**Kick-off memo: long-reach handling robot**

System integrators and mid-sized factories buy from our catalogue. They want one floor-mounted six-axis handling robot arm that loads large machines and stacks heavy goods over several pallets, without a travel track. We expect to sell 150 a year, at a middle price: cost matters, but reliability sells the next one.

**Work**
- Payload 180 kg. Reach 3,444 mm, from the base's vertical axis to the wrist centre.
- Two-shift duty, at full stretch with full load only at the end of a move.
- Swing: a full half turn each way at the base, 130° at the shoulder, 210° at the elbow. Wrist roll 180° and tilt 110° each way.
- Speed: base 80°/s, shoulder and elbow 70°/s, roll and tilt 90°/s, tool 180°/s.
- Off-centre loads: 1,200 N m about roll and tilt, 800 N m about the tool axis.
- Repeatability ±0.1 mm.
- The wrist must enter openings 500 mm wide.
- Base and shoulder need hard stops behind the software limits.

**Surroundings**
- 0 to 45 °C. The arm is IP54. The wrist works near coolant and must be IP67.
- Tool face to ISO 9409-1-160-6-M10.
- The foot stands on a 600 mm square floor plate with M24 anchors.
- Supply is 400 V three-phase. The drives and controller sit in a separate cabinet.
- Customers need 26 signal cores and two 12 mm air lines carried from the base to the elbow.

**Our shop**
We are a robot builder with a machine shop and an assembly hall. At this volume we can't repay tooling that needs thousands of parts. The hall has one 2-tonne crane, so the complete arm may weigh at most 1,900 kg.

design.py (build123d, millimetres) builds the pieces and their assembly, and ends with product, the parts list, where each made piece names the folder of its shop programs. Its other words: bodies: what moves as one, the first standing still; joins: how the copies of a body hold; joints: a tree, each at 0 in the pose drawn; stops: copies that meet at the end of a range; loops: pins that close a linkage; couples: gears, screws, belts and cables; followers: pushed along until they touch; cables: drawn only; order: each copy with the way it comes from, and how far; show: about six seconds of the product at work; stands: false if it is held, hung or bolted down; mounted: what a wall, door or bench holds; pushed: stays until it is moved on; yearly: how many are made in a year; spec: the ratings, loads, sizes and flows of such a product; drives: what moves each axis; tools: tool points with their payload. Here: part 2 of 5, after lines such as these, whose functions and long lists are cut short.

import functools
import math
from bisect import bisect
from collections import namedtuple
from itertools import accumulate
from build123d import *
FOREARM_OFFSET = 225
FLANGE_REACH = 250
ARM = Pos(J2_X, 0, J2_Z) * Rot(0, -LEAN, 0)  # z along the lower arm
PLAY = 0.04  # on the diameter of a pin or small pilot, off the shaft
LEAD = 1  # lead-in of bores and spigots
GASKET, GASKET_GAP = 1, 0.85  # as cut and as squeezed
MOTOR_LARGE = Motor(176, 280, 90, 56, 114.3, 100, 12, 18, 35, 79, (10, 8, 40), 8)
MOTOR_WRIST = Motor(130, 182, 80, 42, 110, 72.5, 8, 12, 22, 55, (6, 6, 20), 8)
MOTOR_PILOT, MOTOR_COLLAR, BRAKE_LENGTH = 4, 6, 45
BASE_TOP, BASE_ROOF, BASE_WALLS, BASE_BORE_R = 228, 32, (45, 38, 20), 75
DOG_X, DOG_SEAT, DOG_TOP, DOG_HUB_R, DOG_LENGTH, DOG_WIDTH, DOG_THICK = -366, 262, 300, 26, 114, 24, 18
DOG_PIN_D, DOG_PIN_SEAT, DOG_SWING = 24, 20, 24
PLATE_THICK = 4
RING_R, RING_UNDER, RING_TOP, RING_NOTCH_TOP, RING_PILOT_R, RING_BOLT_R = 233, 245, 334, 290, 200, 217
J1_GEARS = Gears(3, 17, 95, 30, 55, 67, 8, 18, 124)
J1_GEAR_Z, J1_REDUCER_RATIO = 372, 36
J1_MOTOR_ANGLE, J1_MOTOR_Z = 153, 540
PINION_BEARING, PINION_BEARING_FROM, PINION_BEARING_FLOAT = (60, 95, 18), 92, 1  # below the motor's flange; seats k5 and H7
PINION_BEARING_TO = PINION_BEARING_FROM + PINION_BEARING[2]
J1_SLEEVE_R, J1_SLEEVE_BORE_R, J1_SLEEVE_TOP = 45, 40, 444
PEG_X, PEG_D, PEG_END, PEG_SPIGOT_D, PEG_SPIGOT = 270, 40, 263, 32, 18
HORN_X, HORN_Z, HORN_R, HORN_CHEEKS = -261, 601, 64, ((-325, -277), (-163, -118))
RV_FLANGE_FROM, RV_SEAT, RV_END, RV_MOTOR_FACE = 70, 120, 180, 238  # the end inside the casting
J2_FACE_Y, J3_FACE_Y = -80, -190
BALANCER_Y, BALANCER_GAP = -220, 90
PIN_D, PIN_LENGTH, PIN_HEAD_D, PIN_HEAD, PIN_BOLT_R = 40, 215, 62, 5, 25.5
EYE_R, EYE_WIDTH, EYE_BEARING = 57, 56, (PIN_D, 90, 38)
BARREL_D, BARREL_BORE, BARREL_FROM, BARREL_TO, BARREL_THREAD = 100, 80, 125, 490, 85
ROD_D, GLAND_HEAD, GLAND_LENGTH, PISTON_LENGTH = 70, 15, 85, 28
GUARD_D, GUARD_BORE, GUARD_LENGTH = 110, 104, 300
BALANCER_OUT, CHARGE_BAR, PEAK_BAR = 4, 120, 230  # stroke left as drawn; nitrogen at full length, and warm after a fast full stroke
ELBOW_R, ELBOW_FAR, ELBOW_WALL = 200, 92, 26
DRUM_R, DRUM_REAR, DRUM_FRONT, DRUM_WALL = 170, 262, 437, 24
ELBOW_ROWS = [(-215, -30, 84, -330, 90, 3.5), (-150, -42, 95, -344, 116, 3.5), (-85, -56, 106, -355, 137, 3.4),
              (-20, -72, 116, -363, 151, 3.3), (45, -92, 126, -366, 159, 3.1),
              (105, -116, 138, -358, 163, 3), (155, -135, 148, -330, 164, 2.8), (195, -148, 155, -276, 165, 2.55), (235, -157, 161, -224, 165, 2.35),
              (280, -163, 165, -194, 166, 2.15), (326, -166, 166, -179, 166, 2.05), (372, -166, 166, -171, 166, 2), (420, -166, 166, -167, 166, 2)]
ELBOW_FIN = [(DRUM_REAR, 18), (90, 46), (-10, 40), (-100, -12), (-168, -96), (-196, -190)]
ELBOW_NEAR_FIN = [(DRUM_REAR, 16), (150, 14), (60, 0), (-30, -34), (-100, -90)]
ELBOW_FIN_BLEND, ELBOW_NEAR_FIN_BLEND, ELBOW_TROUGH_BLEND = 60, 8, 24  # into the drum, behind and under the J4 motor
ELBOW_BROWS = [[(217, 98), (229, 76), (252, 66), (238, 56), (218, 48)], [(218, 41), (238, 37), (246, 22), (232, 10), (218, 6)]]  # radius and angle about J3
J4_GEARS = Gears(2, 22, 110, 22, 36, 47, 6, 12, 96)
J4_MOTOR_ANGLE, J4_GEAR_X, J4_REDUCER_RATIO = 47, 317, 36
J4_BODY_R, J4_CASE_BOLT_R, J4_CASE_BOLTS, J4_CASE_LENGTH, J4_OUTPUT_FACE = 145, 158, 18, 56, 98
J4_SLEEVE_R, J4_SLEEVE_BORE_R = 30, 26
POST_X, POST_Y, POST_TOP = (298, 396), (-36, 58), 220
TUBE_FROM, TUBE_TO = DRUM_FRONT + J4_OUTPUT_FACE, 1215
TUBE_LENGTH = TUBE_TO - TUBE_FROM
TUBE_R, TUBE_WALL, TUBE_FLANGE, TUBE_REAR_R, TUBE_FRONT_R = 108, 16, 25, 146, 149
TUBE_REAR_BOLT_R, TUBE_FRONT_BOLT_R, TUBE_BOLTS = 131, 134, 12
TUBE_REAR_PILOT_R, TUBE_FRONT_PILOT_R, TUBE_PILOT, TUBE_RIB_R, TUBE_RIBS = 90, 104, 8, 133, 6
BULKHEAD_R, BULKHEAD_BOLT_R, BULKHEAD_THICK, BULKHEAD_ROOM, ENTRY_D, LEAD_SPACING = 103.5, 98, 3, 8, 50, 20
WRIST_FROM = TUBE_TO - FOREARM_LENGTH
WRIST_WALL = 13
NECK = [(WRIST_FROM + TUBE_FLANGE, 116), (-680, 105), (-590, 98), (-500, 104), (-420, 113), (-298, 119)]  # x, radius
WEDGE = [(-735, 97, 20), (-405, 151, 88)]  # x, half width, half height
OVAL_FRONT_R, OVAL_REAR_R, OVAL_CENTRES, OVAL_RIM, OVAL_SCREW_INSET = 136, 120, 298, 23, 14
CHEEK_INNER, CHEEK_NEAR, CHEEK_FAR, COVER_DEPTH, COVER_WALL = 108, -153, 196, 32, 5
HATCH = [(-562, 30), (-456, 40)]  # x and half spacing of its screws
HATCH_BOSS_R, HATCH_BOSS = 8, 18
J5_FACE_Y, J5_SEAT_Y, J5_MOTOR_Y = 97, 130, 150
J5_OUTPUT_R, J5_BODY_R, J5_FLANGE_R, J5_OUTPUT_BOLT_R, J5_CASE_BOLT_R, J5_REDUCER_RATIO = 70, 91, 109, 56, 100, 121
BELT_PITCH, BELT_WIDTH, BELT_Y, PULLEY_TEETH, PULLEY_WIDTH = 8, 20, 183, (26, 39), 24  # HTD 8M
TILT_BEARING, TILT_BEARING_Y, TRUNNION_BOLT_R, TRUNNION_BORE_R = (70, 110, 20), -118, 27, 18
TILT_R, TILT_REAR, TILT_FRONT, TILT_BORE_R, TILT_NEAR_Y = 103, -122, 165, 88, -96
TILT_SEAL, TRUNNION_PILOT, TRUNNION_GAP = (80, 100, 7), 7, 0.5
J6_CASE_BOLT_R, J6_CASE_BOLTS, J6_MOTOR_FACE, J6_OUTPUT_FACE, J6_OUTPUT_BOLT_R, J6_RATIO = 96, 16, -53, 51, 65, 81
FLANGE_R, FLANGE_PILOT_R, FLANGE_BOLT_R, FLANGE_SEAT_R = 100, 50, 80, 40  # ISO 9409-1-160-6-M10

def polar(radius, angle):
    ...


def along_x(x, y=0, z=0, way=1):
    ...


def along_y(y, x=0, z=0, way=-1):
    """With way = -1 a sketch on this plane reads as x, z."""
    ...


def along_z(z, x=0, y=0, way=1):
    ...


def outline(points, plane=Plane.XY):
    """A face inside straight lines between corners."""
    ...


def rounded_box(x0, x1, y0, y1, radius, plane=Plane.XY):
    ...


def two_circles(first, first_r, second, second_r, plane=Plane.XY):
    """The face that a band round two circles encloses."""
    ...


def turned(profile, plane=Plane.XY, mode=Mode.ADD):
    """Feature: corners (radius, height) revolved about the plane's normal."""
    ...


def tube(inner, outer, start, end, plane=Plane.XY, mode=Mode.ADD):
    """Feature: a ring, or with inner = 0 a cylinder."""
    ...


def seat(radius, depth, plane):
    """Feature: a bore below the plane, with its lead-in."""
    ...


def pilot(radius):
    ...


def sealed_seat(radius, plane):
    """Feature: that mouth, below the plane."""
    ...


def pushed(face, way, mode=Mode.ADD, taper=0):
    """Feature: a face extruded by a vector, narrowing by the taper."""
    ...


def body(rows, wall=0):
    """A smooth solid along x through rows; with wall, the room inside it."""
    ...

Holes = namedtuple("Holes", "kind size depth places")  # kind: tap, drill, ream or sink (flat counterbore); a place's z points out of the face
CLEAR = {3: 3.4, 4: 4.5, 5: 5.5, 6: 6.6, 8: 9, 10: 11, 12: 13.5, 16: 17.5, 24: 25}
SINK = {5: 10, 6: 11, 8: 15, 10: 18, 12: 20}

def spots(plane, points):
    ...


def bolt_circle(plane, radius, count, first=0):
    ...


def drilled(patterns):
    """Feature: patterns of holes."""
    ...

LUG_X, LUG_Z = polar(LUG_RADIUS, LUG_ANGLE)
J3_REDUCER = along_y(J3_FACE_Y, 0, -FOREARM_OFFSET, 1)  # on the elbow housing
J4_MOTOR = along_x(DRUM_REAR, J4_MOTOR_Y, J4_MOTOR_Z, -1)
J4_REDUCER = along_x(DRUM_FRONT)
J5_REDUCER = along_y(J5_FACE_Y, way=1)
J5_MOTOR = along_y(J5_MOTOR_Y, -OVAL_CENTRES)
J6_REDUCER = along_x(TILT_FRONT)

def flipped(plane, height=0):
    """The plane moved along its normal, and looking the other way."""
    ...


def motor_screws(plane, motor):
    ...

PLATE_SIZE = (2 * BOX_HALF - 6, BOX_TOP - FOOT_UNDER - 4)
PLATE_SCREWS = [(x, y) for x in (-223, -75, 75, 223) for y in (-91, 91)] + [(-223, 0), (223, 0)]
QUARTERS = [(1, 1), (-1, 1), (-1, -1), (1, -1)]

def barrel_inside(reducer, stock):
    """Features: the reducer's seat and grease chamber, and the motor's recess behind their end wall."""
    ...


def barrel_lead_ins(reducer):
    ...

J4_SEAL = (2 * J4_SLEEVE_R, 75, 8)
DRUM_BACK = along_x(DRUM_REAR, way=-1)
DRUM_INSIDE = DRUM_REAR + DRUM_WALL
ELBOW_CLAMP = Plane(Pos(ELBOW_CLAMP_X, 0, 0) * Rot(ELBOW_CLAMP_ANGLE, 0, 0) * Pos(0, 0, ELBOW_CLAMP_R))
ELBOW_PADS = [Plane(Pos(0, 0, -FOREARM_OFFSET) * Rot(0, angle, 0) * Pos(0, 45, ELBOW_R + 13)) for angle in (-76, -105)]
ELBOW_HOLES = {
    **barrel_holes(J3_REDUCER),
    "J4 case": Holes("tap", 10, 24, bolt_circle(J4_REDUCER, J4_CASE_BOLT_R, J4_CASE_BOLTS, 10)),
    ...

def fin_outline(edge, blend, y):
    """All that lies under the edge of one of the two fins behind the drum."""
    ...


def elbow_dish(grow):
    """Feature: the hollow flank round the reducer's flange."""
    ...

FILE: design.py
@functools.cache
def elbow_casting(stock=0):
    with BuildPart() as trough:
        add(body(ELBOW_ROWS[:-1], ELBOW_WALL))
        split(bisect_by=along_x(DRUM_REAR + 2), keep=Keep.BOTTOM)
        fillet(trough.faces().sort_by(Axis.X)[-1].edges(), ELBOW_TROUGH_BLEND)
        tube(0, ELBOW_R - 2, -150, 450, J3_REDUCER, Mode.SUBTRACT)
        elbow_dish(ELBOW_WALL + 4)
    with BuildPart() as fins:
        pushed(fin_outline(ELBOW_FIN, ELBOW_FIN_BLEND, 10), (0, 200, 0))
        pushed(fin_outline(ELBOW_NEAR_FIN, ELBOW_NEAR_FIN_BLEND, 10), (0, -200, 0))
    with BuildPart() as elbow:
        add(body(ELBOW_ROWS))
        add(fins.part, mode=Mode.INTERSECT)
        elbow_dish(0)
        turned([(0, DRUM_FRONT - 24), (DRUM_R, DRUM_FRONT - 24, 2), (DRUM_R, DRUM_FRONT + stock), (0, DRUM_FRONT + stock)], along_x(0))
        turned([(0, RV_SEAT - 6), (ELBOW_R, RV_SEAT - 6), (ELBOW_R, ELBOW_FAR - J3_FACE_Y, 10), (0, ELBOW_FAR - J3_FACE_Y)], J3_REDUCER)
        add(trough.part, mode=Mode.SUBTRACT)
        pad = lambda half, radius, depth: rounded_box(-half, half, -half, half, radius, J4_MOTOR.offset(-depth))
        pushed(pad(67, 12, 2), (24, 0, 0))
        pushed(pad(63, 12, -stock), (4 + stock, 0, 0))
        pushed(rounded_box(62, 120, 56, 84, 10, DRUM_BACK), (8, 0, 0))
        loft([pad(67, 12, 26), pad(42, 30, 46)])
        turned([(0, -20), (40, -20), (40, -84, 16), (0, -84)], J4_MOTOR)
        pushed(rounded_box(-41, 41, -54, 29, 10, ELBOW_CLAMP), ELBOW_CLAMP.z_dir * -22, taper=-20)
        for x in POST_X:
            for y in POST_Y:
                turned([(0, 146), (26, 146), (15, 172, 18), (14, POST_TOP, 3), (0, POST_TOP)], along_z(0, x, y))
        for plane in ELBOW_PADS:
            pushed(rounded_box(-16, 16, -38, 38, 8, plane), plane.z_dir * -20, taper=-12)
        for brow in ELBOW_BROWS:  # over the reducer's flange
            points = [(*polar(r, angle), 6) for r, angle in brow] + [polar(ELBOW_R - 6, angle) for angle in (brow[-1][1] - 2, brow[0][1] + 2)]
            pushed(outline(points, along_y(J3_FACE_Y + 62, 0, -FOREARM_OFFSET)), (0, 50 + ELBOW_WALL, 0))
        barrel_inside(J3_REDUCER, stock)
        # J4 gear chamber, the seat of the sleeve's seal and the pinion's pocket
        turned([(0, DRUM_REAR - 10), (J4_SLEEVE_R + 2, DRUM_REAR - 10), (J4_SLEEVE_R + 2, DRUM_INSIDE - J4_SEAL[2] + stock),
                (J4_SEAL[1] / 2 - stock, DRUM_INSIDE - J4_SEAL[2] + stock),
                (J4_SEAL[1] / 2 - stock, DRUM_INSIDE), (J4_BODY_R + 4, DRUM_INSIDE, 10), (J4_BODY_R + 4, DRUM_FRONT - 34),
                (J4_BODY_R + 2, DRUM_FRONT - 24), (J4_BODY_R - stock, DRUM_FRONT - 24),
                (J4_BODY_R - stock, DRUM_FRONT + 10), (0, DRUM_FRONT + 10)], along_x(0), Mode.SUBTRACT)
        turned([(0, 10), (MOTOR_WRIST.pilot_d / 2 - stock, 10), (MOTOR_WRIST.pilot_d / 2 - stock, stock - MOTOR_PILOT - 1),
                (29, stock - MOTOR_PILOT - 1), (29, -74, 8), (0, -74)], J4_MOTOR, Mode.SUBTRACT)
    return elbow.part


def make_elbow_housing():
    with BuildPart() as elbow:
        add(elbow_casting())
        barrel_lead_ins(J3_REDUCER)
        seat(J4_BODY_R, 2, J4_REDUCER)
        seat(J4_SEAL[1] / 2, 2, along_x(DRUM_INSIDE))
        seat(MOTOR_WRIST.pilot_d / 2, 2, J4_MOTOR)
        drilled(ELBOW_HOLES)
    return elbow.part


# ================================================================ forearm tube, along z from its rear face
BULKHEAD_SCREWS = [polar(BULKHEAD_BOLT_R, 45 * k) for k in range(8)]
TUBE_HOLES = {
    "rear": Holes("drill", CLEAR[12], TUBE_FLANGE, bolt_circle(along_z(0, way=-1), TUBE_REAR_BOLT_R, TUBE_BOLTS, 15)),
    "front": Holes("tap", 12, TUBE_FLANGE, bolt_circle(along_z(TUBE_LENGTH), TUBE_FRONT_BOLT_R, TUBE_BOLTS, 15)),
    "rear dowel": Holes("ream", 10, 14, spots(along_z(0, way=-1), [(TUBE_REAR_BOLT_R - 8, 0)])),
    "front dowel": Holes("ream", 10, 14, spots(along_z(TUBE_LENGTH), [(TUBE_FRONT_BOLT_R, 0)])),
    "bulkhead": Holes("tap", 5, 10, spots(along_z(TUBE_LENGTH + TUBE_PILOT), BULKHEAD_SCREWS)),
}


@functools.cache
def tube_outside(stock=0):
    front = TUBE_LENGTH - TUBE_FLANGE
    with BuildPart() as forearm:
        turned([(0, -stock), (TUBE_REAR_R + stock, -stock), (TUBE_REAR_R + stock, TUBE_FLANGE),
                (TUBE_R, TUBE_FLANGE, 9), (TUBE_R, front, 12), (TUBE_FRONT_R + stock, front),
                (TUBE_FRONT_R + stock, TUBE_LENGTH + stock), (TUBE_FRONT_PILOT_R + stock, TUBE_LENGTH + stock),
                (TUBE_FRONT_PILOT_R + stock, TUBE_LENGTH + TUBE_PILOT + stock), (0, TUBE_LENGTH + TUBE_PILOT + stock)])
        rib = lambda top, z, turn: outline([(top - 34, -21), (top + 7, 0, 7), (top - 34, 21)], Plane(Rot(0, 0, turn) * Pos(0, 0, z)))
        for turn in range(0, 360, 360 // TUBE_RIBS):
            loft([rib(TUBE_RIB_R, TUBE_FLANGE - 2, turn), rib(TUBE_R - 1, front - 24, turn)], ruled=True)
        pushed(rounded_box(-45, 45, -16, 16, 12, Plane((TUBE_R + 16, 0, 370), x_dir=(0, 0, 1), z_dir=(1, 0, 0))), (-22, 0, 0), taper=-15)
    return forearm.part


def tube_room(stock=0):
    with BuildPart() as room:
        turned([(0, -60), (TUBE_REAR_PILOT_R - stock, -60), (TUBE_REAR_PILOT_R - stock, 14), (TUBE_R - TUBE_WALL, 14),
                (TUBE_R - TUBE_WALL, TUBE_LENGTH + 60), (0, TUBE_LENGTH + 60)])
    return room.part


def make_forearm_tube():
    with BuildPart() as forearm:
        add(tube_outside())
        add(tube_room(), mode=Mode.SUBTRACT)
        sealed_seat(TUBE_REAR_PILOT_R, along_z(0, way=-1))
        radius, end = pilot(TUBE_FRONT_PILOT_R), TUBE_LENGTH + TUBE_PILOT
        turned([(radius, TUBE_LENGTH), (radius, end - 0.5), (radius - 0.5, end), (radius + 2, end), (radius + 2, TUBE_LENGTH)], mode=Mode.SUBTRACT)
        drilled(TUBE_HOLES)
    return forearm.part


# ================================================================ wrist housing
def oval(inset, plane):
    return two_circles((0, 0), OVAL_FRONT_R - inset, (-OVAL_CENTRES, 0), OVAL_REAR_R - inset, plane)


def oval_screws():
    front, rear = OVAL_FRONT_R - OVAL_SCREW_INSET, OVAL_REAR_R - OVAL_SCREW_INSET
    sides = [(x, side * (front + (front - rear) * x / OVAL_CENTRES)) for x in (-63, -168, -273) for side in (1, -1)]
    return [polar(front, a) for a in (-67, -22, 22, 67)] + sides + [(x - OVAL_CENTRES, z) for x, z in (polar(rear, a) for a in (137, 180, 223))]


def hatch_plane(side):
    """The flat of the wedge on the near (-1) or far (1) side, with its origin at x = 0."""
    (x0, y0, _), (x1, y1, _) = WEDGE
    slope = (y1 - y0) / (x1 - x0)
    return Plane((0, side * (y1 - slope * x1), 0), x_dir=(1, side * slope, 0), z_dir=(-slope, side, 0))


def hatch(grow, radius, plane):
    (x0, z0), (x1, z1) = HATCH
    return outline([(x0 - grow, -z0 - grow + 1, radius), (x1 + grow, -z1 - grow - 1, radius),
                    (x1 + grow, z1 + grow + 1, radius), (x0 - grow, z0 + grow - 1, radius)], plane)


HATCH_SCREWS = [(x, side * z) for x, z in HATCH for side in (1, -1)]
CHEEKS = [along_y(CHEEK_NEAR), along_y(CHEEK_FAR, way=1)]
WRIST_REAR = along_x(WRIST_FROM, way=-1)
TILT_BOSS = along_y(TILT_BEARING_Y - TILT_BEARING[2])
MOTOR_PLATE_SCREWS = [(x, z) for x in (-18, 38) for z in (-80, 80)]
CARTRIDGE_BOLT_R = 63
WRIST_HOLES = {
    "flange": Holes("drill", CLEAR[12], TUBE_FLANGE, bolt_circle(WRIST_REAR, TUBE_FRONT_BOLT_R, TUBE_BOLTS, 15)),
    "dowel": Holes("ream", 10, 14, spots(WRIST_REAR, [(TUBE_FRONT_BOLT_R, 0)])),
    "covers": Holes("tap", 6, 15, [p for cheek in CHEEKS for p in spots(cheek, oval_screws())]),
    "hatches": Holes("tap", 5, 10, [p for side in (-1, 1) for p in spots(hatch_plane(side), HATCH_SCREWS)]),
    "J5 case": Holes("tap", 8, 13, bolt_circle(along_y(J5_SEAT_Y, way=1), J5_CASE_BOLT_R, 16, 11.25)),
    "motor plate": Holes("tap", 8, 20, spots(flipped(J5_MOTOR), MOTOR_PLATE_SCREWS)),
    "cartridge": Holes("tap", 5, TILT_BEARING[2] - TILT_BEARING_Y - CHEEK_INNER, bolt_circle(TILT_BOSS, CARTRIDGE_BOLT_R, 4, 45)),
    "boss": Holes("tap", 8, 14, spots(along_z(NECK[2][1] + 23), [(NECK[2][0] - 10, 0)])),
}


def neck(inset, start, mode=Mode.ADD):
    """Feature: the waisted round body from the flange to the J5 motor."""
    with BuildSketch(Plane.XY, mode=Mode.PRIVATE) as half:
        with BuildLine():
            Spline(*[(x, r - inset) for x, r in NECK])
            Polyline((NECK[0][0], NECK[0][1] - inset), (start, NECK[0][1] - inset), (start, 0), (NECK[-1][0], 0), (NECK[-1][0], NECK[-1][1] - inset))
        make_face()
    revolve(half.sketch, Axis.X, mode=mode)


def wedge(inset, first=0):
    """Feature: the flat-sided wedge that leads from the neck to the cheeks."""
    (x0, y0, z0), (x1, y1, z1) = WEDGE
    row = lambda f: (x0 + (x1 - x0) * f, y0 + (y1 - y0) * f - inset, z0 + (z1 - z0) * f - inset)
    loft([rounded_box(-y, y, -z, z, 0.3 * z, Plane.YZ.offset(x)) for x, y, z in (row(first), row(1))], ruled=True)
    _, y, z = row(1)
    pushed(rounded_box(-y, y, -z, z, 0.3 * z, Plane.YZ.offset(x1)), (50, 0, 0))


@functools.cache
def wrist_casting(stock=0):
    with BuildPart() as room:
        neck(WRIST_WALL, NECK[0][0] - 1)
        wedge(WRIST_WALL, 0.35)
        for way in (1, -1):
            split(bisect_by=along_y(way * (CHEEK_INNER + 14), way=-way), keep=Keep.TOP)
        tube(0, OVAL_REAR_R - OVAL_RIM + 3, 1 - CHEEK_INNER - 14, J5_MOTOR_Y - 20, along_y(0, -OVAL_CENTRES, way=1))
        tube(0, TUBE_FRONT_PILOT_R - 10, -10, 40, along_x(WRIST_FROM))
        tube(0, TUBE_FRONT_PILOT_R - stock, -10, TUBE_PILOT + BULKHEAD_ROOM - stock, along_x(WRIST_FROM))
        for place in WRIST_HOLES["hatches"].places:  # bosses keep these holes blind
            tube(0, HATCH_BOSS_R, -HATCH_BOSS, 0, Plane(place), Mode.SUBTRACT)
        for side in (-1, 1):
            pushed(hatch(-9, 8, hatch_plane(side).offset(2 + stock)), hatch_plane(side).z_dir * (-62 - stock))
    with BuildPart() as cheeks:
        for inner, outer in ((-CHEEK_INNER, CHEEK_NEAR - stock), (CHEEK_INNER, CHEEK_FAR + stock)):
            pushed(oval(0, along_y(inner)), (0, outer - inner, 0))
        fillet([e for e in cheeks.edges() if abs(abs(e.center().Y) - CHEEK_INNER) < 0.1], 6)
    with BuildPart() as wrist:
        neck(0, NECK[0][0] - 5)
        wedge(0)
        for side in (-1, 1):  # the hatches' seats are milled flush with its flats
            pushed(hatch(9, 8, hatch_plane(side).offset(stock)), hatch_plane(side).z_dir * (-6 - stock))
        tube(0, OVAL_REAR_R + 1, -CHEEK_INNER - 12, CHEEK_INNER + 12, along_y(0, -OVAL_CENTRES))
        add(cheeks.part)
        turned([(0, -stock), (TUBE_FRONT_R, -stock), (TUBE_FRONT_R, TUBE_FLANGE, 3), (0, TUBE_FLANGE)], along_x(WRIST_FROM))
        turned([(0, 85), (17, 85), (13, NECK[2][1] + 23, 2), (0, NECK[2][1] + 23)], along_z(0, NECK[2][0] - 10))
        for way in (1, -1):
            pushed(rounded_box(-17, 17, -24, 24, 9, along_z(way * (OVAL_REAR_R + 9), -OVAL_CENTRES, 0, way)), (0, 0, -way * 14), taper=-15)
        pushed(rounded_box(-18, 18, -13, 13, 6, along_z(OVAL_FRONT_R + 8, 0, (CHEEK_NEAR - CHEEK_INNER) / 2)), (0, 0, -14), taper=-12)
        # near cheek: a tray for the cables round the boss of the tilt bearing
        pushed(oval(OVAL_RIM, along_y(-CHEEK_INNER - 13)), (0, -60, 0), Mode.SUBTRACT)
        tube(0, CARTRIDGE_BOLT_R + 8, -22, stock, TILT_BOSS)
        turned([(0, -40), (TILT_SEAL[1] / 2 - stock, -40), (TILT_SEAL[1] / 2 - stock, stock - TILT_BEARING[2]),
                (TILT_BEARING[1] / 2 - stock, stock - TILT_BEARING[2]),
                (TILT_BEARING[1] / 2 - stock, 10), (0, 10)], TILT_BOSS, Mode.SUBTRACT)
        tube(0, 94, -30, 10, along_y(-CHEEK_INNER - 13, -OVAL_CENTRES), Mode.SUBTRACT)
        # far cheek: the belt's tray, with seats for the reducer and the motor plate
        pushed(oval(OVAL_RIM, along_y(J5_MOTOR_Y + stock)), (0, 70, 0), Mode.SUBTRACT)
        pushed(two_circles((0, 0), OVAL_FRONT_R - OVAL_RIM - 1, (-70, 0), OVAL_FRONT_R - OVAL_RIM - 8, along_y(J5_SEAT_Y - 3)), (0, 40, 0), Mode.SUBTRACT)
        tube(0, J5_FLANGE_R - 1, -6, stock, along_y(J5_SEAT_Y, way=1))
        tube(0, J5_BODY_R - stock, -30, 10, along_y(J5_SEAT_Y, way=1), Mode.SUBTRACT)
        pushed(outline([(71, -69, 16), (71, 69, 16), (-71, 69, 16), (-71, -69, 16)], J5_MOTOR.offset(-10)), (0, -50, 0), Mode.SUBTRACT)
        add(room.part, mode=Mode.SUBTRACT)
    return wrist.part


def make_wrist_housing():
    with BuildPart() as wrist:
        add(wrist_casting())
        sealed_seat(TUBE_FRONT_PILOT_R, WRIST_REAR)
        seat(TILT_SEAL[1] / 2, 2, along_y(TILT_BEARING_Y))
        seat(TILT_BEARING[1] / 2, 2, TILT_BOSS)
        seat(J5_BODY_R, 2, along_y(J5_SEAT_Y, way=1))
        drilled(WRIST_HOLES)
    return wrist.part


COVER_LAND = 12
COVER_HOLES = {
    "screws": Holes("drill", CLEAR[6], COVER_LAND, spots(along_z(COVER_LAND), oval_screws())),
    "heads": Holes("sink", SINK[6], COVER_DEPTH - COVER_LAND, spots(along_z(COVER_DEPTH), oval_screws())),
}


def cover_outside(stock=0):
    with BuildPart() as cover:
        pushed(oval(0, Plane.XY), (0, 0, COVER_DEPTH), taper=2)
        fillet(cover.edges().group_by(Axis.Z)[-1], 20)
        if stock:
            pushed(oval(0, Plane.XY), (0, 0, -stock), taper=2)
    return cover.part


def cover_room():
    with BuildPart() as hollow:
        pushed(oval(OVAL_RIM, along_z(-5)), (0, 0, COVER_DEPTH - COVER_WALL + 5), taper=3)
        fillet(hollow.edges().group_by(Axis.Z)[-1], 10)
    return hollow.part


def make_oval_cover():
    with BuildPart() as cover:
        add(cover_outside())
        add(cover_room(), mode=Mode.SUBTRACT)
        drilled(COVER_HOLES)
    return cover.part


# ================================================================ tilt body
TILT_BACK = along_x(TILT_REAR, way=-1)
TILT_NEAR = along_y(TILT_NEAR_Y)
LID_R, LID_BOLT_R, LID_THICK = 70, 62, 3
TILT_HOLES = {
    "J6 case": Holes("tap", 6, 14, bolt_circle(J6_REDUCER, J6_CASE_BOLT_R, J6_CASE_BOLTS, 11.25)),
    "J5 output": Holes("tap", 12, 19, bolt_circle(J5_REDUCER, J5_OUTPUT_BOLT_R, 12, 15)),
    "dowel": Holes("ream", 8, 12, spots(J5_REDUCER, [(40, 0)])),
    "trunnion": Holes("tap", 6, 14, bolt_circle(TILT_NEAR, TRUNNION_BOLT_R, 4, 45)),
    "lid": Holes("tap", 5, 10, bolt_circle(TILT_BACK, LID_BOLT_R, 6, 30)),
}


@functools.cache
def tilt_outside(stock=0):
    with BuildPart() as tilt:
        turned([(0, TILT_REAR - stock), (LID_R + 1, TILT_REAR - stock), (LID_R + 1, TILT_REAR + 3), (TILT_R - 2, -78, 50),
                (TILT_R - 2, TILT_FRONT - 42), (TILT_R, TILT_FRONT - 38), (TILT_R + stock, TILT_FRONT - 35),
                (TILT_R + stock, TILT_FRONT + stock), (0, TILT_FRONT + stock)], along_x(0))
        turned([(0, 40), (J5_OUTPUT_R + 11, 40), (J5_OUTPUT_R + 8, J5_FACE_Y + 6, 2), (0, J5_FACE_Y + 6)], along_y(0, way=1))
        turned([(0, 40), (50, 40), (46, TRUNNION_PILOT + stock - TILT_NEAR_Y), (0, TRUNNION_PILOT + stock - TILT_NEAR_Y)], along_y(0))
    return tilt.part


@functools.cache
def tilt_room(stock=0):
    """The room of the J6 motor and its leads, running on through the mouths at both ends and at the trunnion."""
    square = lambda x, half, radius: rounded_box(-half, half, -half, half, radius, Plane.YZ.offset(x))
    with BuildPart() as room:
        pushed(square(-72, 68, 26), (TILT_FRONT + J6_MOTOR_FACE + 72, 0, 0))
        loft([square(-72, 68, 26), square(TILT_REAR + 14, 52, 46)])
        tube(0, 52, TILT_REAR - 40, -80, along_x(0))
        turned([(0, TILT_FRONT + J6_MOTOR_FACE - 12), (TILT_BORE_R + 2, TILT_FRONT + J6_MOTOR_FACE - 12, 6),
                (TILT_BORE_R + 2, TILT_FRONT - 26), (TILT_BORE_R, TILT_FRONT - 22),
                (TILT_BORE_R - stock, TILT_FRONT - 19), (TILT_BORE_R - stock, TILT_FRONT + 40), (0, TILT_FRONT + 40)], along_x(0))
        mouth = TILT_FRONT + J6_MOTOR_FACE  # the leads' channel is open to the front, so that the motor slides in with them
        pushed(outline([(mouth, -60), (mouth, -86), (-80, -86, 25), (-107, -50), (-107, -36), (-70, -36)], along_z(-13)), (0, 0, 26))
        tube(0, TRUNNION_BORE_R, 60, 140, along_y(0))
    return room.part


def tilt_casting(stock=0):
    with BuildPart() as tilt:
        add(tilt_outside(stock))
        add(tilt_room(stock), mode=Mode.SUBTRACT)
        tube(0, J5_OUTPUT_R - stock, stock, 12, J5_REDUCER, Mode.SUBTRACT)
        tube(0, TILT_BEARING[0] / 2 - stock, min(stock, 2), 16, TILT_NEAR, Mode.SUBTRACT)
    return tilt.part


def make_tilt_body():
    with BuildPart() as tilt:
        add(tilt_casting())
        seat(J5_OUTPUT_R, 2, J5_REDUCER.offset(6))
        seat(TILT_BEARING[0] / 2, 2, TILT_NEAR.offset(TRUNNION_PILOT))
        seat(TILT_BORE_R, 2, J6_REDUCER)
        drilled(TILT_HOLES)
    return tilt.part


# ================================================================ gears and pulleys
BACKLASH = 0.05  # of the module, off each tooth


def gear_face(module, teeth, plane):
    """Involute teeth of 20 degrees, one of them on the plane's x axis."""
    pitch_r, pressure = module * teeth / 2, math.radians(20)
    base_r, tip_r, root_r = pitch_r * math.cos(pressure), pitch_r + module, pitch_r - 1.25 * module
    involute = lambda r: math.tan(a := math.acos(min(base_r / r, 1))) - a
    half = lambda r: math.degrees((math.pi / 2 - BACKLASH) / teeth + involute(pitch_r) - involute(r))
    start = max(base_r, root_r + 0.3 * module)
    flank = [(start + (tip_r - start) * f, half(start + (tip_r - start) * f)) for f in (0, 0.15, 0.4, 0.7, 1)]
    foot = half(start) + math.degrees(0.28 * module / root_r)
    edges = []
    for k in range(teeth):
        at, step = lambda r, angle: Vector(*polar(r, 360 * k / teeth + angle)), 360 / teeth
        edges += [Edge.make_spline([at(root_r, -foot), at(root_r + 0.15 * module, -half(start) - (foot - half(start)) / 4)] + [at(r, -a) for r, a in flank]),
                  Edge.make_three_point_arc(at(tip_r, -flank[-1][1]), at(tip_r, 0), at(tip_r, flank[-1][1])),
                  Edge.make_spline([at(r, a) for r, a in flank[::-1]] + [at(root_r + 0.15 * module, half(start) + (foot - half(start)) / 4), at(root_r, foot)]),
                  Edge.make_three_point_arc(at(root_r, foot), at(root_r, step / 2), at(root_r, step - foot))]
    return plane * Face(Wire(edges))


def keyway(motor, start, end):
    """Feature: a keyway to DIN 6885 in a hub on the motor's shaft."""
    width = motor.key[0]
    pushed(outline([(0, -width / 2), (keyway_top(motor), -width / 2), (keyway_top(motor), width / 2), (0, width / 2)], along_z(start)),
           (0, 0, end - start), Mode.SUBTRACT)


def keyway_top(motor):
    return motor.shaft_d / 2 + {10: 3.3, 6: 2.8}[motor.key[0]]


def wheel_holes(gears):
    return {"screws": Holes("drill", CLEAR[gears.screw], gears.web, bolt_circle(along_z(gears.web), gears.bolt_r, 6))}


def centre_gear(gears):
    with BuildPart() as gear:
        pushed(gear_face(gears.module, gears.wheel, Plane.XY), (0, 0, gears.width))
        turned([(0, 0), (gears.bore_r + LEAD, 0), (gears.bore_r, LEAD), (gears.bore_r, gears.web), (gears.rim_r, gears.web, 3),
                (gears.rim_r, gears.width), (0, gears.width)], mode=Mode.SUBTRACT)
        drilled(wheel_holes(gears))
    return gear.part


def make_j1_centre_gear():
    return centre_gear(J1_GEARS)


def make_j4_centre_gear():
    return centre_gear(J4_GEARS)


# Pinions and the motor's pulley are drawn from the motor's flange, with z along its shaft.
J1_PINION_MOUTH, J1_PINION_HUB_R, J1_PINION_NECK_R, J1_PINION_TAPER, J1_PINION_RELIEF = 28, 33, 21, 18, 6
J1_PINION_JOURNAL_R = PINION_BEARING[0] / 2 + 0.005
J1_PINION_TEETH = (J1_MOTOR_Z - J1_GEAR_Z - J1_GEARS.width - 2, J1_MOTOR_Z - J1_GEAR_Z + 2)
J1_PINION_SEAT = J1_PINION_TEETH[1] - 10
J4_PINION_TEETH = (J4_GEAR_X - DRUM_REAR - J4_GEARS.width - 2, J4_GEAR_X - DRUM_REAR + 2)
HUB_R = 17.5

def make_j1_pinion():
    bore_r, floor = MOTOR_LARGE.shaft_d / 2, MOTOR_LARGE.shaft_length
    with BuildPart() as pinion:
        turned([(0, J1_PINION_MOUTH), (J1_PINION_HUB_R, J1_PINION_MOUTH, -1), (J1_PINION_HUB_R, PINION_BEARING_FROM),
                (J1_PINION_JOURNAL_R, PINION_BEARING_FROM), (J1_PINION_JOURNAL_R, PINION_BEARING_TO), (J1_PINION_NECK_R, PINION_BEARING_TO + J1_PINION_TAPER),
                (J1_PINION_NECK_R, J1_PINION_TEETH[0]), (0, J1_PINION_TEETH[0])])
        pushed(gear_face(J1_GEARS.module, J1_GEARS.pinion, along_z(J1_PINION_TEETH[0])), (0, 0, J1_GEARS.width + 4))
        seat(bore_r, floor - J1_PINION_MOUTH, along_z(J1_PINION_MOUTH, way=-1))
        tube(0, bore_r + 4.5, floor - J1_PINION_RELIEF, floor, mode=Mode.SUBTRACT)  # room for the broach's chips
        keyway(MOTOR_LARGE, J1_PINION_MOUTH, floor - J1_PINION_RELIEF)
        tube(0, CLEAR[8] / 2, floor, J1_PINION_SEAT, mode=Mode.SUBTRACT)
        tube(0, SINK[8] / 2, J1_PINION_SEAT, J1_PINION_TEETH[1], mode=Mode.SUBTRACT)
    return pinion.part


def keyed_bore(start, end):
    """Feature: the bore and keyway for a wrist motor's shaft."""
    seat(MOTOR_WRIST.shaft_d / 2, end - start, along_z(start, way=-1))
    keyway(MOTOR_WRIST, start, end)


def make_j4_pinion():
    with BuildPart() as pinion:
        tube(0, HUB_R, MOTOR_COLLAR, J4_PINION_TEETH[0])
        pushed(gear_face(J4_GEARS.module, J4_GEARS.pinion, along_z(J4_PINION_TEETH[0])), (0, 0, J4_GEARS.width + 4))
        keyed_bore(MOTOR_COLLAR, J4_PINION_TEETH[1])
    return pinion.part


PULLEY_FROM, PULLEY_FLANGE, GROOVE_R, GROOVE_DEPTH = BELT_Y - J5_MOTOR_Y, 3, 2.6, 3.4  # HTD 8M
PULLEY_END = PULLEY_FROM + PULLEY_WIDTH


def pulley_r(teeth):
    return teeth * BELT_PITCH / math.pi / 2 - 0.69


def pulley(teeth, start):
    with BuildPart() as wheel:
        tube(0, pulley_r(teeth), PULLEY_FROM, PULLEY_END)
        with BuildSketch(along_z(PULLEY_FROM)):
            with PolarLocations(pulley_r(teeth) - GROOVE_DEPTH + GROOVE_R + 2, teeth):
                SlotCenterToCenter(4, 2 * GROOVE_R)
        extrude(amount=PULLEY_WIDTH, mode=Mode.SUBTRACT)
        tube(0, pulley_r(teeth) + 5, PULLEY_FROM - PULLEY_FLANGE, PULLEY_FROM)
        tube(0, HUB_R, start, PULLEY_FROM)
        keyed_bore(start, PULLEY_END)
    return wheel.part


def make_motor_pulley():
    return pulley(PULLEY_TEETH[0], MOTOR_COLLAR)


def make_reducer_pulley():
    return pulley(PULLEY_TEETH[1], PULLEY_FROM - PULLEY_FLANGE)


END_WASHER = 3


def end_washer(radius):
    with BuildPart() as washer:
        tube(CLEAR[8] / 2, radius, 0, END_WASHER)
    return washer.part


def make_shaft_washer():
    return end_washer(HUB_R - 1)


def make_pulley_flange():
    return end_washer(round(pulley_r(PULLEY_TEETH[0])) + 5)


MOTOR_PLATE, MOTOR_PLATE_R, MOTOR_PLATE_FRONT, TENSION = 10, 94, 76, 4
MOTOR_PLATE_HOLES = {"motor": Holes("tap", 8, MOTOR_PLATE, motor_screws(along_z(MOTOR_PLATE), MOTOR_WRIST))}


def motor_plate_blank():
    """Slots let the J5 motor slide back to tension its belt."""
    with BuildSketch() as blank:
        add(outline([(MOTOR_PLATE_FRONT, -MOTOR_PLATE_R, 10), (MOTOR_PLATE_FRONT, MOTOR_PLATE_R, 10), (-MOTOR_PLATE_R, MOTOR_PLATE_R, MOTOR_PLATE_R - 1),
                     (-MOTOR_PLATE_R, -MOTOR_PLATE_R, MOTOR_PLATE_R - 1)]))
        with Locations(*MOTOR_PLATE_SCREWS):
            SlotCenterToCenter(TENSION, CLEAR[8], mode=Mode.SUBTRACT)
    return blank.face()


def make_motor_plate():
    blank = motor_plate_blank()
    with BuildPart() as plate:
        pushed(blank, (0, 0, MOTOR_PLATE))
        seat(MOTOR_WRIST.pilot_d / 2, MOTOR_PLATE, along_z(0, way=-1))
        drilled(MOTOR_PLATE_HOLES)
    return plate.part


# ================================================================ turned pieces: the outside from z = 0 upward, then the inside back
def lathe_piece(outside, inside=(), holes=None):
    with BuildPart() as piece:
        turned([*outside, *(inside[::-1] or [(0, outside[-1][1]), (0, outside[0][1])])])
        drilled(holes or {})
    return piece.part


SLEEVE_FLANGE = 6
J1_SLEEVE_FROM, J4_SLEEVE_FROM = BASE_TOP - 8 - SLEEVE_FLANGE, TUBE_FROM + TUBE_PILOT - 1 + SLEEVE_FLANGE


def sleeve_profile(outer, inner, length):
    return ([(outer + 21, 0), (outer + 21, SLEEVE_FLANGE), (outer, SLEEVE_FLANGE), (outer, length - 3), (outer - 1, length)],
            [(inner + 1.5, 0), (inner, 1.5), (inner, length - 1.5), (inner + 1.5, length)])


def sleeve_holes(outer):
    return {"screws": Holes("drill", CLEAR[5], SLEEVE_FLANGE, bolt_circle(along_z(0, way=-1), outer + 13, 4, 45))}


J1_SLEEVE = sleeve_profile(J1_SLEEVE_R, J1_SLEEVE_BORE_R, J1_SLEEVE_TOP - J1_SLEEVE_FROM)
J4_SLEEVE = sleeve_profile(J4_SLEEVE_R, J4_SLEEVE_BORE_R, J4_SLEEVE_FROM - DRUM_REAR + 4)


def make_j1_sleeve():
    return lathe_piece(*J1_SLEEVE, sleeve_holes(J1_SLEEVE_R))


def make_j4_sleeve():
    return lathe_piece(*J4_SLEEVE, sleeve_holes(J4_SLEEVE_R))


PEG_LENGTH, PEG_SINK = RING_TOP - PEG_END, 14
PEG = ([(PEG_D / 2 - 1, 0), (PEG_D / 2, 1), (PEG_D / 2, PEG_LENGTH), (PEG_SPIGOT_D / 2 - PLAY, PEG_LENGTH),
        (PEG_SPIGOT_D / 2 - PLAY, PEG_LENGTH + PEG_SPIGOT - LEAD), (PEG_SPIGOT_D / 2 - PLAY - LEAD, PEG_LENGTH + PEG_SPIGOT)],
       [(SINK[12] / 2, 0), (SINK[12] / 2, PEG_SINK), (CLEAR[12] / 2, PEG_SINK), (CLEAR[12] / 2, PEG_LENGTH + PEG_SPIGOT)])


def make_stop_peg():
    return lathe_piece(*PEG)


DOG_HEAD, DOG_HEIGHT = 7, DOG_TOP - DOG_SEAT
DOG_NECK = DOG_HEAD + DOG_HEIGHT + 0.2
DOG_PIN = ([(DOG_HUB_R - 3, 0), (DOG_HUB_R - 2, 1), (DOG_HUB_R - 2, DOG_HEAD), (DOG_PIN_D / 2 + 2 - PLAY, DOG_HEAD),
            (DOG_PIN_D / 2 + 2 - PLAY, DOG_NECK), ((DOG_PIN_D - PLAY) / 2, DOG_NECK),
            ((DOG_PIN_D - PLAY) / 2, DOG_NECK + DOG_PIN_SEAT - LEAD), ((DOG_PIN_D - PLAY) / 2 - LEAD, DOG_NECK + DOG_PIN_SEAT)],
           [(SINK[8] / 2, 0), (SINK[8] / 2, 13), (CLEAR[8] / 2, 13), (CLEAR[8] / 2, DOG_NECK + DOG_PIN_SEAT)])


def make_dog_pin():
    return lathe_piece(*DOG_PIN)


def dog_plan():
    with BuildSketch() as plan:
        Circle(DOG_HUB_R)
        add(outline([(0, -DOG_WIDTH / 2), (DOG_LENGTH, -DOG_WIDTH / 2, 6), (DOG_LENGTH, DOG_WIDTH / 2, 6), (0, DOG_WIDTH / 2)]))
        fillet([v for v in plan.vertices() if 0 < v.X < DOG_HUB_R], 9)
    return plan.face()


def make_stop_dog():
    """The peg pushes it aside against an ear, so that J1 turns a full half circle each way and no further."""
    plan = Pos(0, 0, DOG_HEIGHT - DOG_THICK) * dog_plan()
    with BuildPart() as dog:
        pushed(plan, (0, 0, DOG_THICK))
        tube(0, DOG_HUB_R - 1, 0, DOG_HEIGHT - DOG_THICK)
        tube(0, DOG_PIN_D / 2 + 2, 0, DOG_HEIGHT, mode=Mode.SUBTRACT)
    return dog.part


TRUNNION_HEAD_R, TRUNNION_HEAD = 41, 6
TRUNNION_LENGTH = TILT_NEAR_Y - TILT_BEARING_Y + TILT_BEARING[2] - TRUNNION_GAP  # its head clamps the bearing (seat k5) and the spacer
TRUNNION = ([(TILT_BEARING[0] / 2 - PLAY / 2 - LEAD, 0), (TILT_BEARING[0] / 2 - PLAY / 2, LEAD),
             (TILT_BEARING[0] / 2 - PLAY / 2, TRUNNION_LENGTH - TILT_BEARING[2] - 2),
             (TILT_BEARING[0] / 2 + 0.005, TRUNNION_LENGTH - TILT_BEARING[2]), (TILT_BEARING[0] / 2 + 0.005, TRUNNION_LENGTH),
             (TRUNNION_HEAD_R, TRUNNION_LENGTH), (TRUNNION_HEAD_R, TRUNNION_LENGTH + TRUNNION_HEAD)],
            [(TRUNNION_BORE_R + 1.5, 0), (TRUNNION_BORE_R, 1.5), (TRUNNION_BORE_R, TRUNNION_LENGTH + TRUNNION_HEAD - 3),
             (TRUNNION_BORE_R + 3, TRUNNION_LENGTH + TRUNNION_HEAD)])
TRUNNION_HOLES = {"screws": Holes("drill", CLEAR[6], TRUNNION_LENGTH + TRUNNION_HEAD, bolt_circle(along_z(TRUNNION_LENGTH + TRUNNION_HEAD), TRUNNION_BOLT_R, 4, 45))}


def make_trunnion():
    return lathe_piece(*TRUNNION, TRUNNION_HOLES)


def spacer_profile(bore, outer_r, length):
    return ([(outer_r - 0.5, 0), (outer_r, 0.5), (outer_r, length)],
            [(bore / 2 + 0.6, 0), (bore / 2 + 0.1, 0.5), (bore / 2 + 0.1, length - 0.5), (bore / 2 + 0.6, length)])


BEARING_SPACER = spacer_profile(TILT_BEARING[0], TILT_SEAL[0] / 2, TILT_NEAR_Y - TRUNNION_PILOT - TILT_BEARING_Y)
EYE_SPACER = spacer_profile(PIN_D, 24.5, (BALANCER_GAP - EYE_BEARING[2]) / 2 - 1)


def make_bearing_spacer():
    return lathe_piece(*BEARING_SPACER)


def make_eye_spacer():
    return lathe_piece(*EYE_SPACER)


FLANGE_THICK, FLANGE_LAND = FLANGE_REACH - TILT_FRONT - J6_OUTPUT_FACE, 20
FLANGE_GROOVE = (FLANGE_R - 8, 11, 17)
TOOL_FLANGE = ([(FLANGE_R - 4, 0), (FLANGE_R - 3, 1), (FLANGE_R - 3, FLANGE_GROOVE[2]), (FLANGE_R, FLANGE_GROOVE[2]),
                (FLANGE_R, FLANGE_THICK - 1), (FLANGE_R - 1, FLANGE_THICK)],
               [(FLANGE_SEAT_R + LEAD, 0), (FLANGE_SEAT_R, LEAD), (FLANGE_SEAT_R, 5), (0, 5), (0, FLANGE_THICK - 8),
                (FLANGE_PILOT_R, FLANGE_THICK - 8), (FLANGE_PILOT_R, FLANGE_THICK - LEAD),
                (FLANGE_PILOT_R + LEAD, FLANGE_THICK)])
FLANGE_HOLES = {
    "screws": Holes("drill", CLEAR[10], FLANGE_LAND, bolt_circle(along_z(FLANGE_LAND), J6_OUTPUT_BOLT_R, 12, 15)),
    "heads": Holes("sink", SINK[10], FLANGE_THICK - FLANGE_LAND, bolt_circle(along_z(FLANGE_THICK), J6_OUTPUT_BOLT_R, 12, 15)),
    "tool": Holes("tap", 10, 16, bolt_circle(along_z(FLANGE_THICK), FLANGE_BOLT_R, 6, 30)),
    "tool dowel": Holes("ream", 10, 12, spots(along_z(FLANGE_THICK), [(FLANGE_BOLT_R, 0)])),
    "dowel": Holes("ream", 8, 10, spots(along_z(0, way=-1), [(-J6_OUTPUT_BOLT_R, 0)])),
}


def make_tool_flange():
    """Its face is ISO 9409-1-160-6-M10."""
    with BuildPart() as flange:
        add(lathe_piece(*TOOL_FLANGE, FLANGE_HOLES))
        tube(FLANGE_GROOVE[0], FLANGE_R, *FLANGE_GROOVE[1:], mode=Mode.SUBTRACT)
    return flange.part


CARTRIDGE_BASE, CARTRIDGE_HEIGHT, CARTRIDGE_R, CARTRIDGE_WINDOW = 5, 38, CARTRIDGE_BOLT_R + 9, (140, 190)
CARTRIDGE = ([(CARTRIDGE_R, 0), (CARTRIDGE_R, CARTRIDGE_HEIGHT)],
             [(TILT_BEARING[1] / 2 - 5, 0), (TILT_BEARING[1] / 2 - 5, CARTRIDGE_BASE), (CARTRIDGE_R - 3, CARTRIDGE_BASE), (CARTRIDGE_R - 3, CARTRIDGE_HEIGHT)])
CARTRIDGE_HOLES = {"screws": Holes("drill", CLEAR[5], CARTRIDGE_BASE, bolt_circle(along_z(CARTRIDGE_BASE), CARTRIDGE_BOLT_R, 4, 45))}


def make_cable_cartridge():
    """Holds the tilt bearing's outer ring; the J6 leads coil in it as the wrist tilts."""
    with BuildPart() as cup:
        add(lathe_piece(*CARTRIDGE, CARTRIDGE_HOLES))
        with BuildSketch(along_z(CARTRIDGE_BASE)):
            SlotArc(Edge.make_circle(CARTRIDGE_R - 1.5, start_angle=CARTRIDGE_WINDOW[0], end_angle=CARTRIDGE_WINDOW[1]), 10)
        extrude(amount=CARTRIDGE_HEIGHT, mode=Mode.SUBTRACT)
    return cup.part


# ================================================================ balancer: a nitrogen plunger, drawn along z from its rear pin
REAR_PIN = Vector(HORN_X, BALANCER_Y, HORN_Z)
FRONT_PIN = (ARM * Pos(LUG_X, BALANCER_Y, LUG_Z)).position
BALANCER_LENGTH = (FRONT_PIN - REAR_PIN).length
BALANCER = Plane(REAR_PIN, x_dir=Vector(0, 1, 0).cross(FRONT_PIN - REAR_PIN), z_dir=FRONT_PIN - REAR_PIN).location
EYE_FLAT, EYE_SHANK, EYE_STUD, EYE_STUD_D = 62, 80, 32, 24
EYE_NECK, FOOT_R = EYE_FLAT - 4, 52  # the eyes are wider than the shanks, which fit the horn and the guard
THREAD_LENGTH, THREAD_PITCH, SEAL_LAND, SEAL_D = 28, 2, 54, 82
BARREL_O_RING, SEAL_GROOVE = (76, 3.5), (SEAL_D / 2 - 2.8, 40, 44.8)
BACK_UP_RING = (2 * SEAL_GROOVE[0], SEAL_D, 1.4)  # behind the O-ring, on the side away from the gas
BACK_UP_AT = SEAL_GROOVE[1] - BACK_UP_RING[2]
SCARF_ANGLE, SCARF_GAP = 30, 0.2
GLAND_REAR = BARREL_TO + GLAND_HEAD - GLAND_LENGTH
ROD_LENGTH = round(BALANCER_LENGTH - EYE_SHANK - GLAND_REAR + BALANCER_OUT)
ROD_FROM = BALANCER_LENGTH - EYE_SHANK - ROD_LENGTH
ROD_SEAL, WIPER = (ROD_D, 76, 8), (ROD_D, 78, 6)
ROD_SEAL_AT, VALVE_AT, GAS_WAY, GAS_BORE, GAS_FLOOR = 26, 104, 5, 60, 96
CIRCLIP_GROOVE = (93.5, 3.15)  # DIN 472


def plug_profile(shoulder):
    """What screws into the barrel: the thread M85 x 2, and the land of the O-ring."""
    land = (SEAL_D - 2 * PLAY) / 2
    return [(BARREL_THREAD / 2, shoulder), (BARREL_THREAD / 2, shoulder + THREAD_LENGTH - 2), (land, shoulder + THREAD_LENGTH),
            (land, shoulder + SEAL_LAND - 4), (land - 1.5, shoulder + SEAL_LAND - 2)]


def plug_grooves(shoulder):
    """Radius, from and to: the thread's relief, and the groove of the O-ring and its back-up ring."""
    return [(BARREL_THREAD / 2 - 1.6, shoulder, shoulder + 4.15), (SEAL_GROOVE[0], shoulder + BACK_UP_AT, shoulder + SEAL_GROOVE[2])]


BARREL_LENGTH = BARREL_TO - BARREL_FROM
BARREL_MOUTH = [(BARREL_THREAD / 2 + 1, 0), (BARREL_THREAD / 2, 1), (BARREL_THREAD / 2, THREAD_LENGTH + 4),
                (SEAL_D / 2 + 0.5, THREAD_LENGTH + 4), (SEAL_D / 2, THREAD_LENGTH + 6), (SEAL_D / 2, SEAL_LAND),
                (BARREL_BORE / 2, SEAL_LAND + 2)]
BARREL = ([(BARREL_D / 2, 0), (BARREL_D / 2, BARREL_LENGTH)], BARREL_MOUTH + [(r, BARREL_LENGTH - z) for r, z in BARREL_MOUTH[::-1]])
FOOT = [(EYE_R, -EYE_R - 1), (EYE_R, EYE_NECK), (FOOT_R, EYE_NECK), (FOOT_R, BARREL_FROM), *plug_profile(BARREL_FROM)]
ROD_EYE_R = GUARD_BORE / 2 - 0.5  # the guard's bore is as extruded
ROD_EYE = [(EYE_R, -EYE_R - 1), (EYE_R, EYE_NECK), (ROD_EYE_R, EYE_NECK), (ROD_EYE_R, EYE_SHANK), (EYE_STUD_D / 2, EYE_SHANK),
           (EYE_STUD_D / 2, EYE_SHANK + EYE_STUD - 2), (EYE_STUD_D / 2 - 2, EYE_SHANK + EYE_STUD)]
ROD_EYE_GROOVE = (EYE_STUD_D / 2 - 2, EYE_SHANK, EYE_SHANK + 6)
GLAND = ([(BARREL_D / 2 - 1, 0), (BARREL_D / 2, 1), (BARREL_D / 2, GLAND_HEAD), *plug_profile(GLAND_HEAD), (plug_profile(GLAND_HEAD)[-1][0], GLAND_LENGTH)],
         [(WIPER[1] / 2, 0), (WIPER[1] / 2, WIPER[2]), (ROD_D / 2, WIPER[2]), (ROD_D / 2, GLAND_LENGTH - LEAD), (ROD_D / 2 + LEAD, GLAND_LENGTH)])
ROD_BORE, ROD_BORE_DEPTH, PISTON_BORE, PISTON_STUD, PISTON_STUD_D = 50, 220, 40, 20, 56  # the stud is M56 x 2
ROD = [(ROD_D / 2 - PLAY, 0), (ROD_D / 2 - PLAY, ROD_LENGTH - 4), (ROD_D / 2 - 1.5, ROD_LENGTH)]
ROD_MOUTH = [(PISTON_STUD_D / 2 + 1, 0), (PISTON_STUD_D / 2, 1), (PISTON_STUD_D / 2, PISTON_STUD + 4), (ROD_BORE / 2, PISTON_STUD + 4)]
PISTON = ([(PISTON_STUD_D / 2 - 1.5, -PISTON_STUD), (PISTON_STUD_D / 2, 1.5 - PISTON_STUD), (PISTON_STUD_D / 2, 0),
           (BARREL_BORE / 2 - 1.2, 0), (BARREL_BORE / 2 - 0.2, 1), (BARREL_BORE / 2 - 0.2, PISTON_LENGTH - 1), (BARREL_BORE / 2 - 1.2, PISTON_LENGTH)],
          [(PISTON_BORE / 2, -PISTON_STUD), (PISTON_BORE / 2, PISTON_LENGTH)])
PISTON_GROOVE = (PISTON_STUD_D / 2 - 1.6, -4.15, 0)
PISTON_HOLES = {"gas": Holes("drill", 5, PISTON_LENGTH, bolt_circle(along_z(PISTON_LENGTH), 35.5, 6))}
GLAND_HOLES = {"spanner": Holes("drill", 5, 7, bolt_circle(along_z(0, way=-1), 44.5, 2))}
ROD_HOLES = {"eye": Holes("tap", EYE_STUD_D, EYE_STUD + 3, [along_z(ROD_LENGTH).location])}
FOOT_HOLES = {"valve": Holes("tap", 12, 16, [along_x(-FOOT_R, 0, VALVE_AT, -1).location]),
              "across": Holes("drill", GAS_WAY, FOOT_R - GAS_BORE / 2 + 2, [along_x(-FOOT_R, 0, VALVE_AT, -1).location])}
GUARD_SCREW_AT = (EYE_FLAT + EYE_SHANK) / 2
radial = lambda radius, z: [Rot(0, 0, angle) * along_x(radius, 0, z).location for angle in (0, 120, 240)]
ROD_EYE_HOLES = {"guard": Holes("tap", 4, 9, radial(ROD_EYE_R, GUARD_SCREW_AT))}
GUARD_HOLES = {"screws": Holes("drill", CLEAR[4], 5, radial(GUARD_D / 2, GUARD_SCREW_AT - EYE_FLAT))}
PIN = [(PIN_HEAD_D / 2 - 0.5, 0), (PIN_HEAD_D / 2, 0.5), (PIN_HEAD_D / 2, PIN_HEAD), (PIN_D / 2 - 0.01, PIN_HEAD),
       (PIN_D / 2 - 0.01, PIN_HEAD + PIN_LENGTH - 4), (PIN_D / 2 - 1.5, PIN_HEAD + PIN_LENGTH)]
PIN_HOLES = {"screws": Holes("drill", CLEAR[5], PIN_HEAD, bolt_circle(along_z(0, way=-1), PIN_BOLT_R, 2)),
             "puller": Holes("tap", 12, 20, [along_z(0, way=-1).location])}


def eye_end(profile, grooves, holes):
    """A turned end, flattened and rounded about its bearing."""
    with BuildPart() as end:
        add(lathe_piece(profile, holes=holes))
        for radius, start, stop in grooves:
            tube(radius, 60, start, stop, mode=Mode.SUBTRACT)
        for side in (1, -1):
            pushed(outline([(-60, -60), (60, -60), (60, EYE_FLAT), (-60, EYE_FLAT)], along_y(side * EYE_WIDTH / 2)), (0, side * 40, 0), Mode.SUBTRACT)
        with BuildSketch(along_y(40)):
            Rectangle(130, 60, align=(Align.CENTER, Align.MAX))
            Circle(EYE_R + 0.5, mode=Mode.SUBTRACT)
        extrude(amount=80, mode=Mode.SUBTRACT)
        half, near = EYE_BEARING[2] / 2, along_y(0)
        seat(EYE_BEARING[1] / 2, EYE_WIDTH / 2 + half, near.offset(EYE_WIDTH / 2))
        tube(0, EYE_BEARING[1] / 2 - 4, -EYE_WIDTH, 0, near, Mode.SUBTRACT)
        tube(0, CIRCLIP_GROOVE[0] / 2, half, half + CIRCLIP_GROOVE[1], near, Mode.SUBTRACT)
    return end.part


def make_balancer_foot():
    with BuildPart() as foot:
        add(eye_end(FOOT, plug_grooves(BARREL_FROM), FOOT_HOLES))
        tube(0, GAS_BORE / 2, GAS_FLOOR, FOOT[-1][1], mode=Mode.SUBTRACT)  # more room for the gas flattens the rise of its pressure
    return foot.part


def make_rod_eye():
    return eye_end(ROD_EYE, [ROD_EYE_GROOVE], ROD_EYE_HOLES)


def make_barrel():
    return lathe_piece(*BARREL)


def make_gland():
    with BuildPart() as gland:
        add(lathe_piece(*GLAND, GLAND_HOLES))
        for radius, start, stop in plug_grooves(GLAND_HEAD):
            tube(radius, 60, start, stop, mode=Mode.SUBTRACT)
        tube(0, ROD_SEAL[1] / 2, ROD_SEAL_AT, ROD_SEAL_AT + ROD_SEAL[2], mode=Mode.SUBTRACT)
    return gland.part


def make_rod():
    """Hollow: its room for the gas keeps the force at full stroke within what the eye bearings take."""
    return lathe_piece(ROD, [*ROD_MOUTH, (ROD_BORE / 2, ROD_BORE_DEPTH), (0, ROD_BORE_DEPTH), (0, ROD_LENGTH)], ROD_HOLES)


def make_piston():
    """It guides the rod and stops it; the gas passes through. It is screwed in with thread locker, by a pin spanner in its gas holes."""
    with BuildPart() as piston:
        add(lathe_piece(*PISTON, PISTON_HOLES))
        tube(PISTON_GROOVE[0], 60, *PISTON_GROOVE[1:], mode=Mode.SUBTRACT)
    return piston.part


def make_rod_guard():
    with BuildPart() as guard:
        tube(GUARD_BORE / 2, GUARD_D / 2, 0, GUARD_LENGTH)
        drilled(GUARD_HOLES)
    return guard.part


def make_balancer_pin():
    return lathe_piece(PIN, holes=PIN_HOLES)


# ================================================================ plates, brackets and gaskets
def flat_piece(face, thick, holes, windows=()):
    with BuildPart() as piece:
        pushed(face, (0, 0, thick))
        for window in windows:
            pushed(window, (0, 0, thick), Mode.SUBTRACT)
        drilled(holes)
    return piece.part


def through(kind, size, thick, points):
    return Holes(kind, size, thick, spots(along_z(thick), points))


def rectangle(width, height, radius, x=0, y=0):
    return rounded_box(x - width / 2, x + width / 2, y - height / 2, y + height / 2, radius)


def four(width, height, x=0, y=0):
    return [(x + i * width / 2, y + j * height / 2) for i, j in QUARTERS]


POWER_INLET, ENCODER_SOCKET, MAIN_CUTOUT, MAIN_SCREWS = (78, 0), (150, 0), (35, 86), (32, 103)  # heavy-duty connectors of size 16 B
MAIN_SOCKETS = [POWER_INLET, ENCODER_SOCKET]
USER_SOCKET, USER_CUTOUT, USER_SCREWS = (5, 45), 30, (31, 31)
AIR_PORTS, AIR_CUTOUT, EARTH = [(5, -12), (5, -52)], 20.5, (-45, -60)
BOARD_AT, BOARD_SIZE, BOARD_SCREWS, BOARD_THICK, STANDOFF = (-135, 0), (110, 80), (100, 70), 1.6, 12
BOARD_CELLS, CELL_PEGS = [(10, 12), (10, -12)], [(-2.75, -6), (-49.25, 6)]  # holders of size AA, from their plus ends
BOARD_PLUGS = [(42, -20), (42, 6), (42, 22)]  # the trunk, and the encoders of J1 and J2
PLATE_HOLES = {
    "screws": through("drill", CLEAR[6], PLATE_THICK, PLATE_SCREWS),
    "sockets": through("tap", 4, PLATE_THICK, [p for at in MAIN_SOCKETS for p in four(*MAIN_SCREWS, *at)] + four(*USER_SCREWS, *USER_SOCKET)),
    "user": through("drill", USER_CUTOUT, PLATE_THICK, [USER_SOCKET]),
    "air": through("drill", AIR_CUTOUT, PLATE_THICK, AIR_PORTS),
    "earth": through("drill", CLEAR[6], PLATE_THICK, [EARTH]),
    "standoffs": through("ream", 4.2, PLATE_THICK, four(*BOARD_SCREWS, *BOARD_AT)),
}


def make_connector_plate():
    return flat_piece(rectangle(*PLATE_SIZE, 5), PLATE_THICK, PLATE_HOLES, [rectangle(*MAIN_CUTOUT, 2, *at) for at in MAIN_SOCKETS])


def make_plate_gasket():
    return flat_piece(rectangle(*PLATE_SIZE, 5), GASKET, {"screws": through("drill", CLEAR[6], GASKET, PLATE_SCREWS)},
                      [rectangle(PLATE_SIZE[0] - 40, PLATE_SIZE[1] - 34, 5)])


def make_battery_board():
    pegs = [(x + u, y + v) for x, y in BOARD_CELLS for u, v in CELL_PEGS]
    return flat_piece(rectangle(*BOARD_SIZE, 0), BOARD_THICK,
                      {"screws": through("drill", 3.2, BOARD_THICK, four(*BOARD_SCREWS)), "pegs": through("drill", 2.7, BOARD_THICK, pegs)})


def make_cover_gasket():
    return flat_piece(oval(1, Plane.XY), GASKET, {"screws": through("drill", CLEAR[6], GASKET, oval_screws())}, [oval(OVAL_RIM, Plane.XY)])


HATCH_THICK = 2
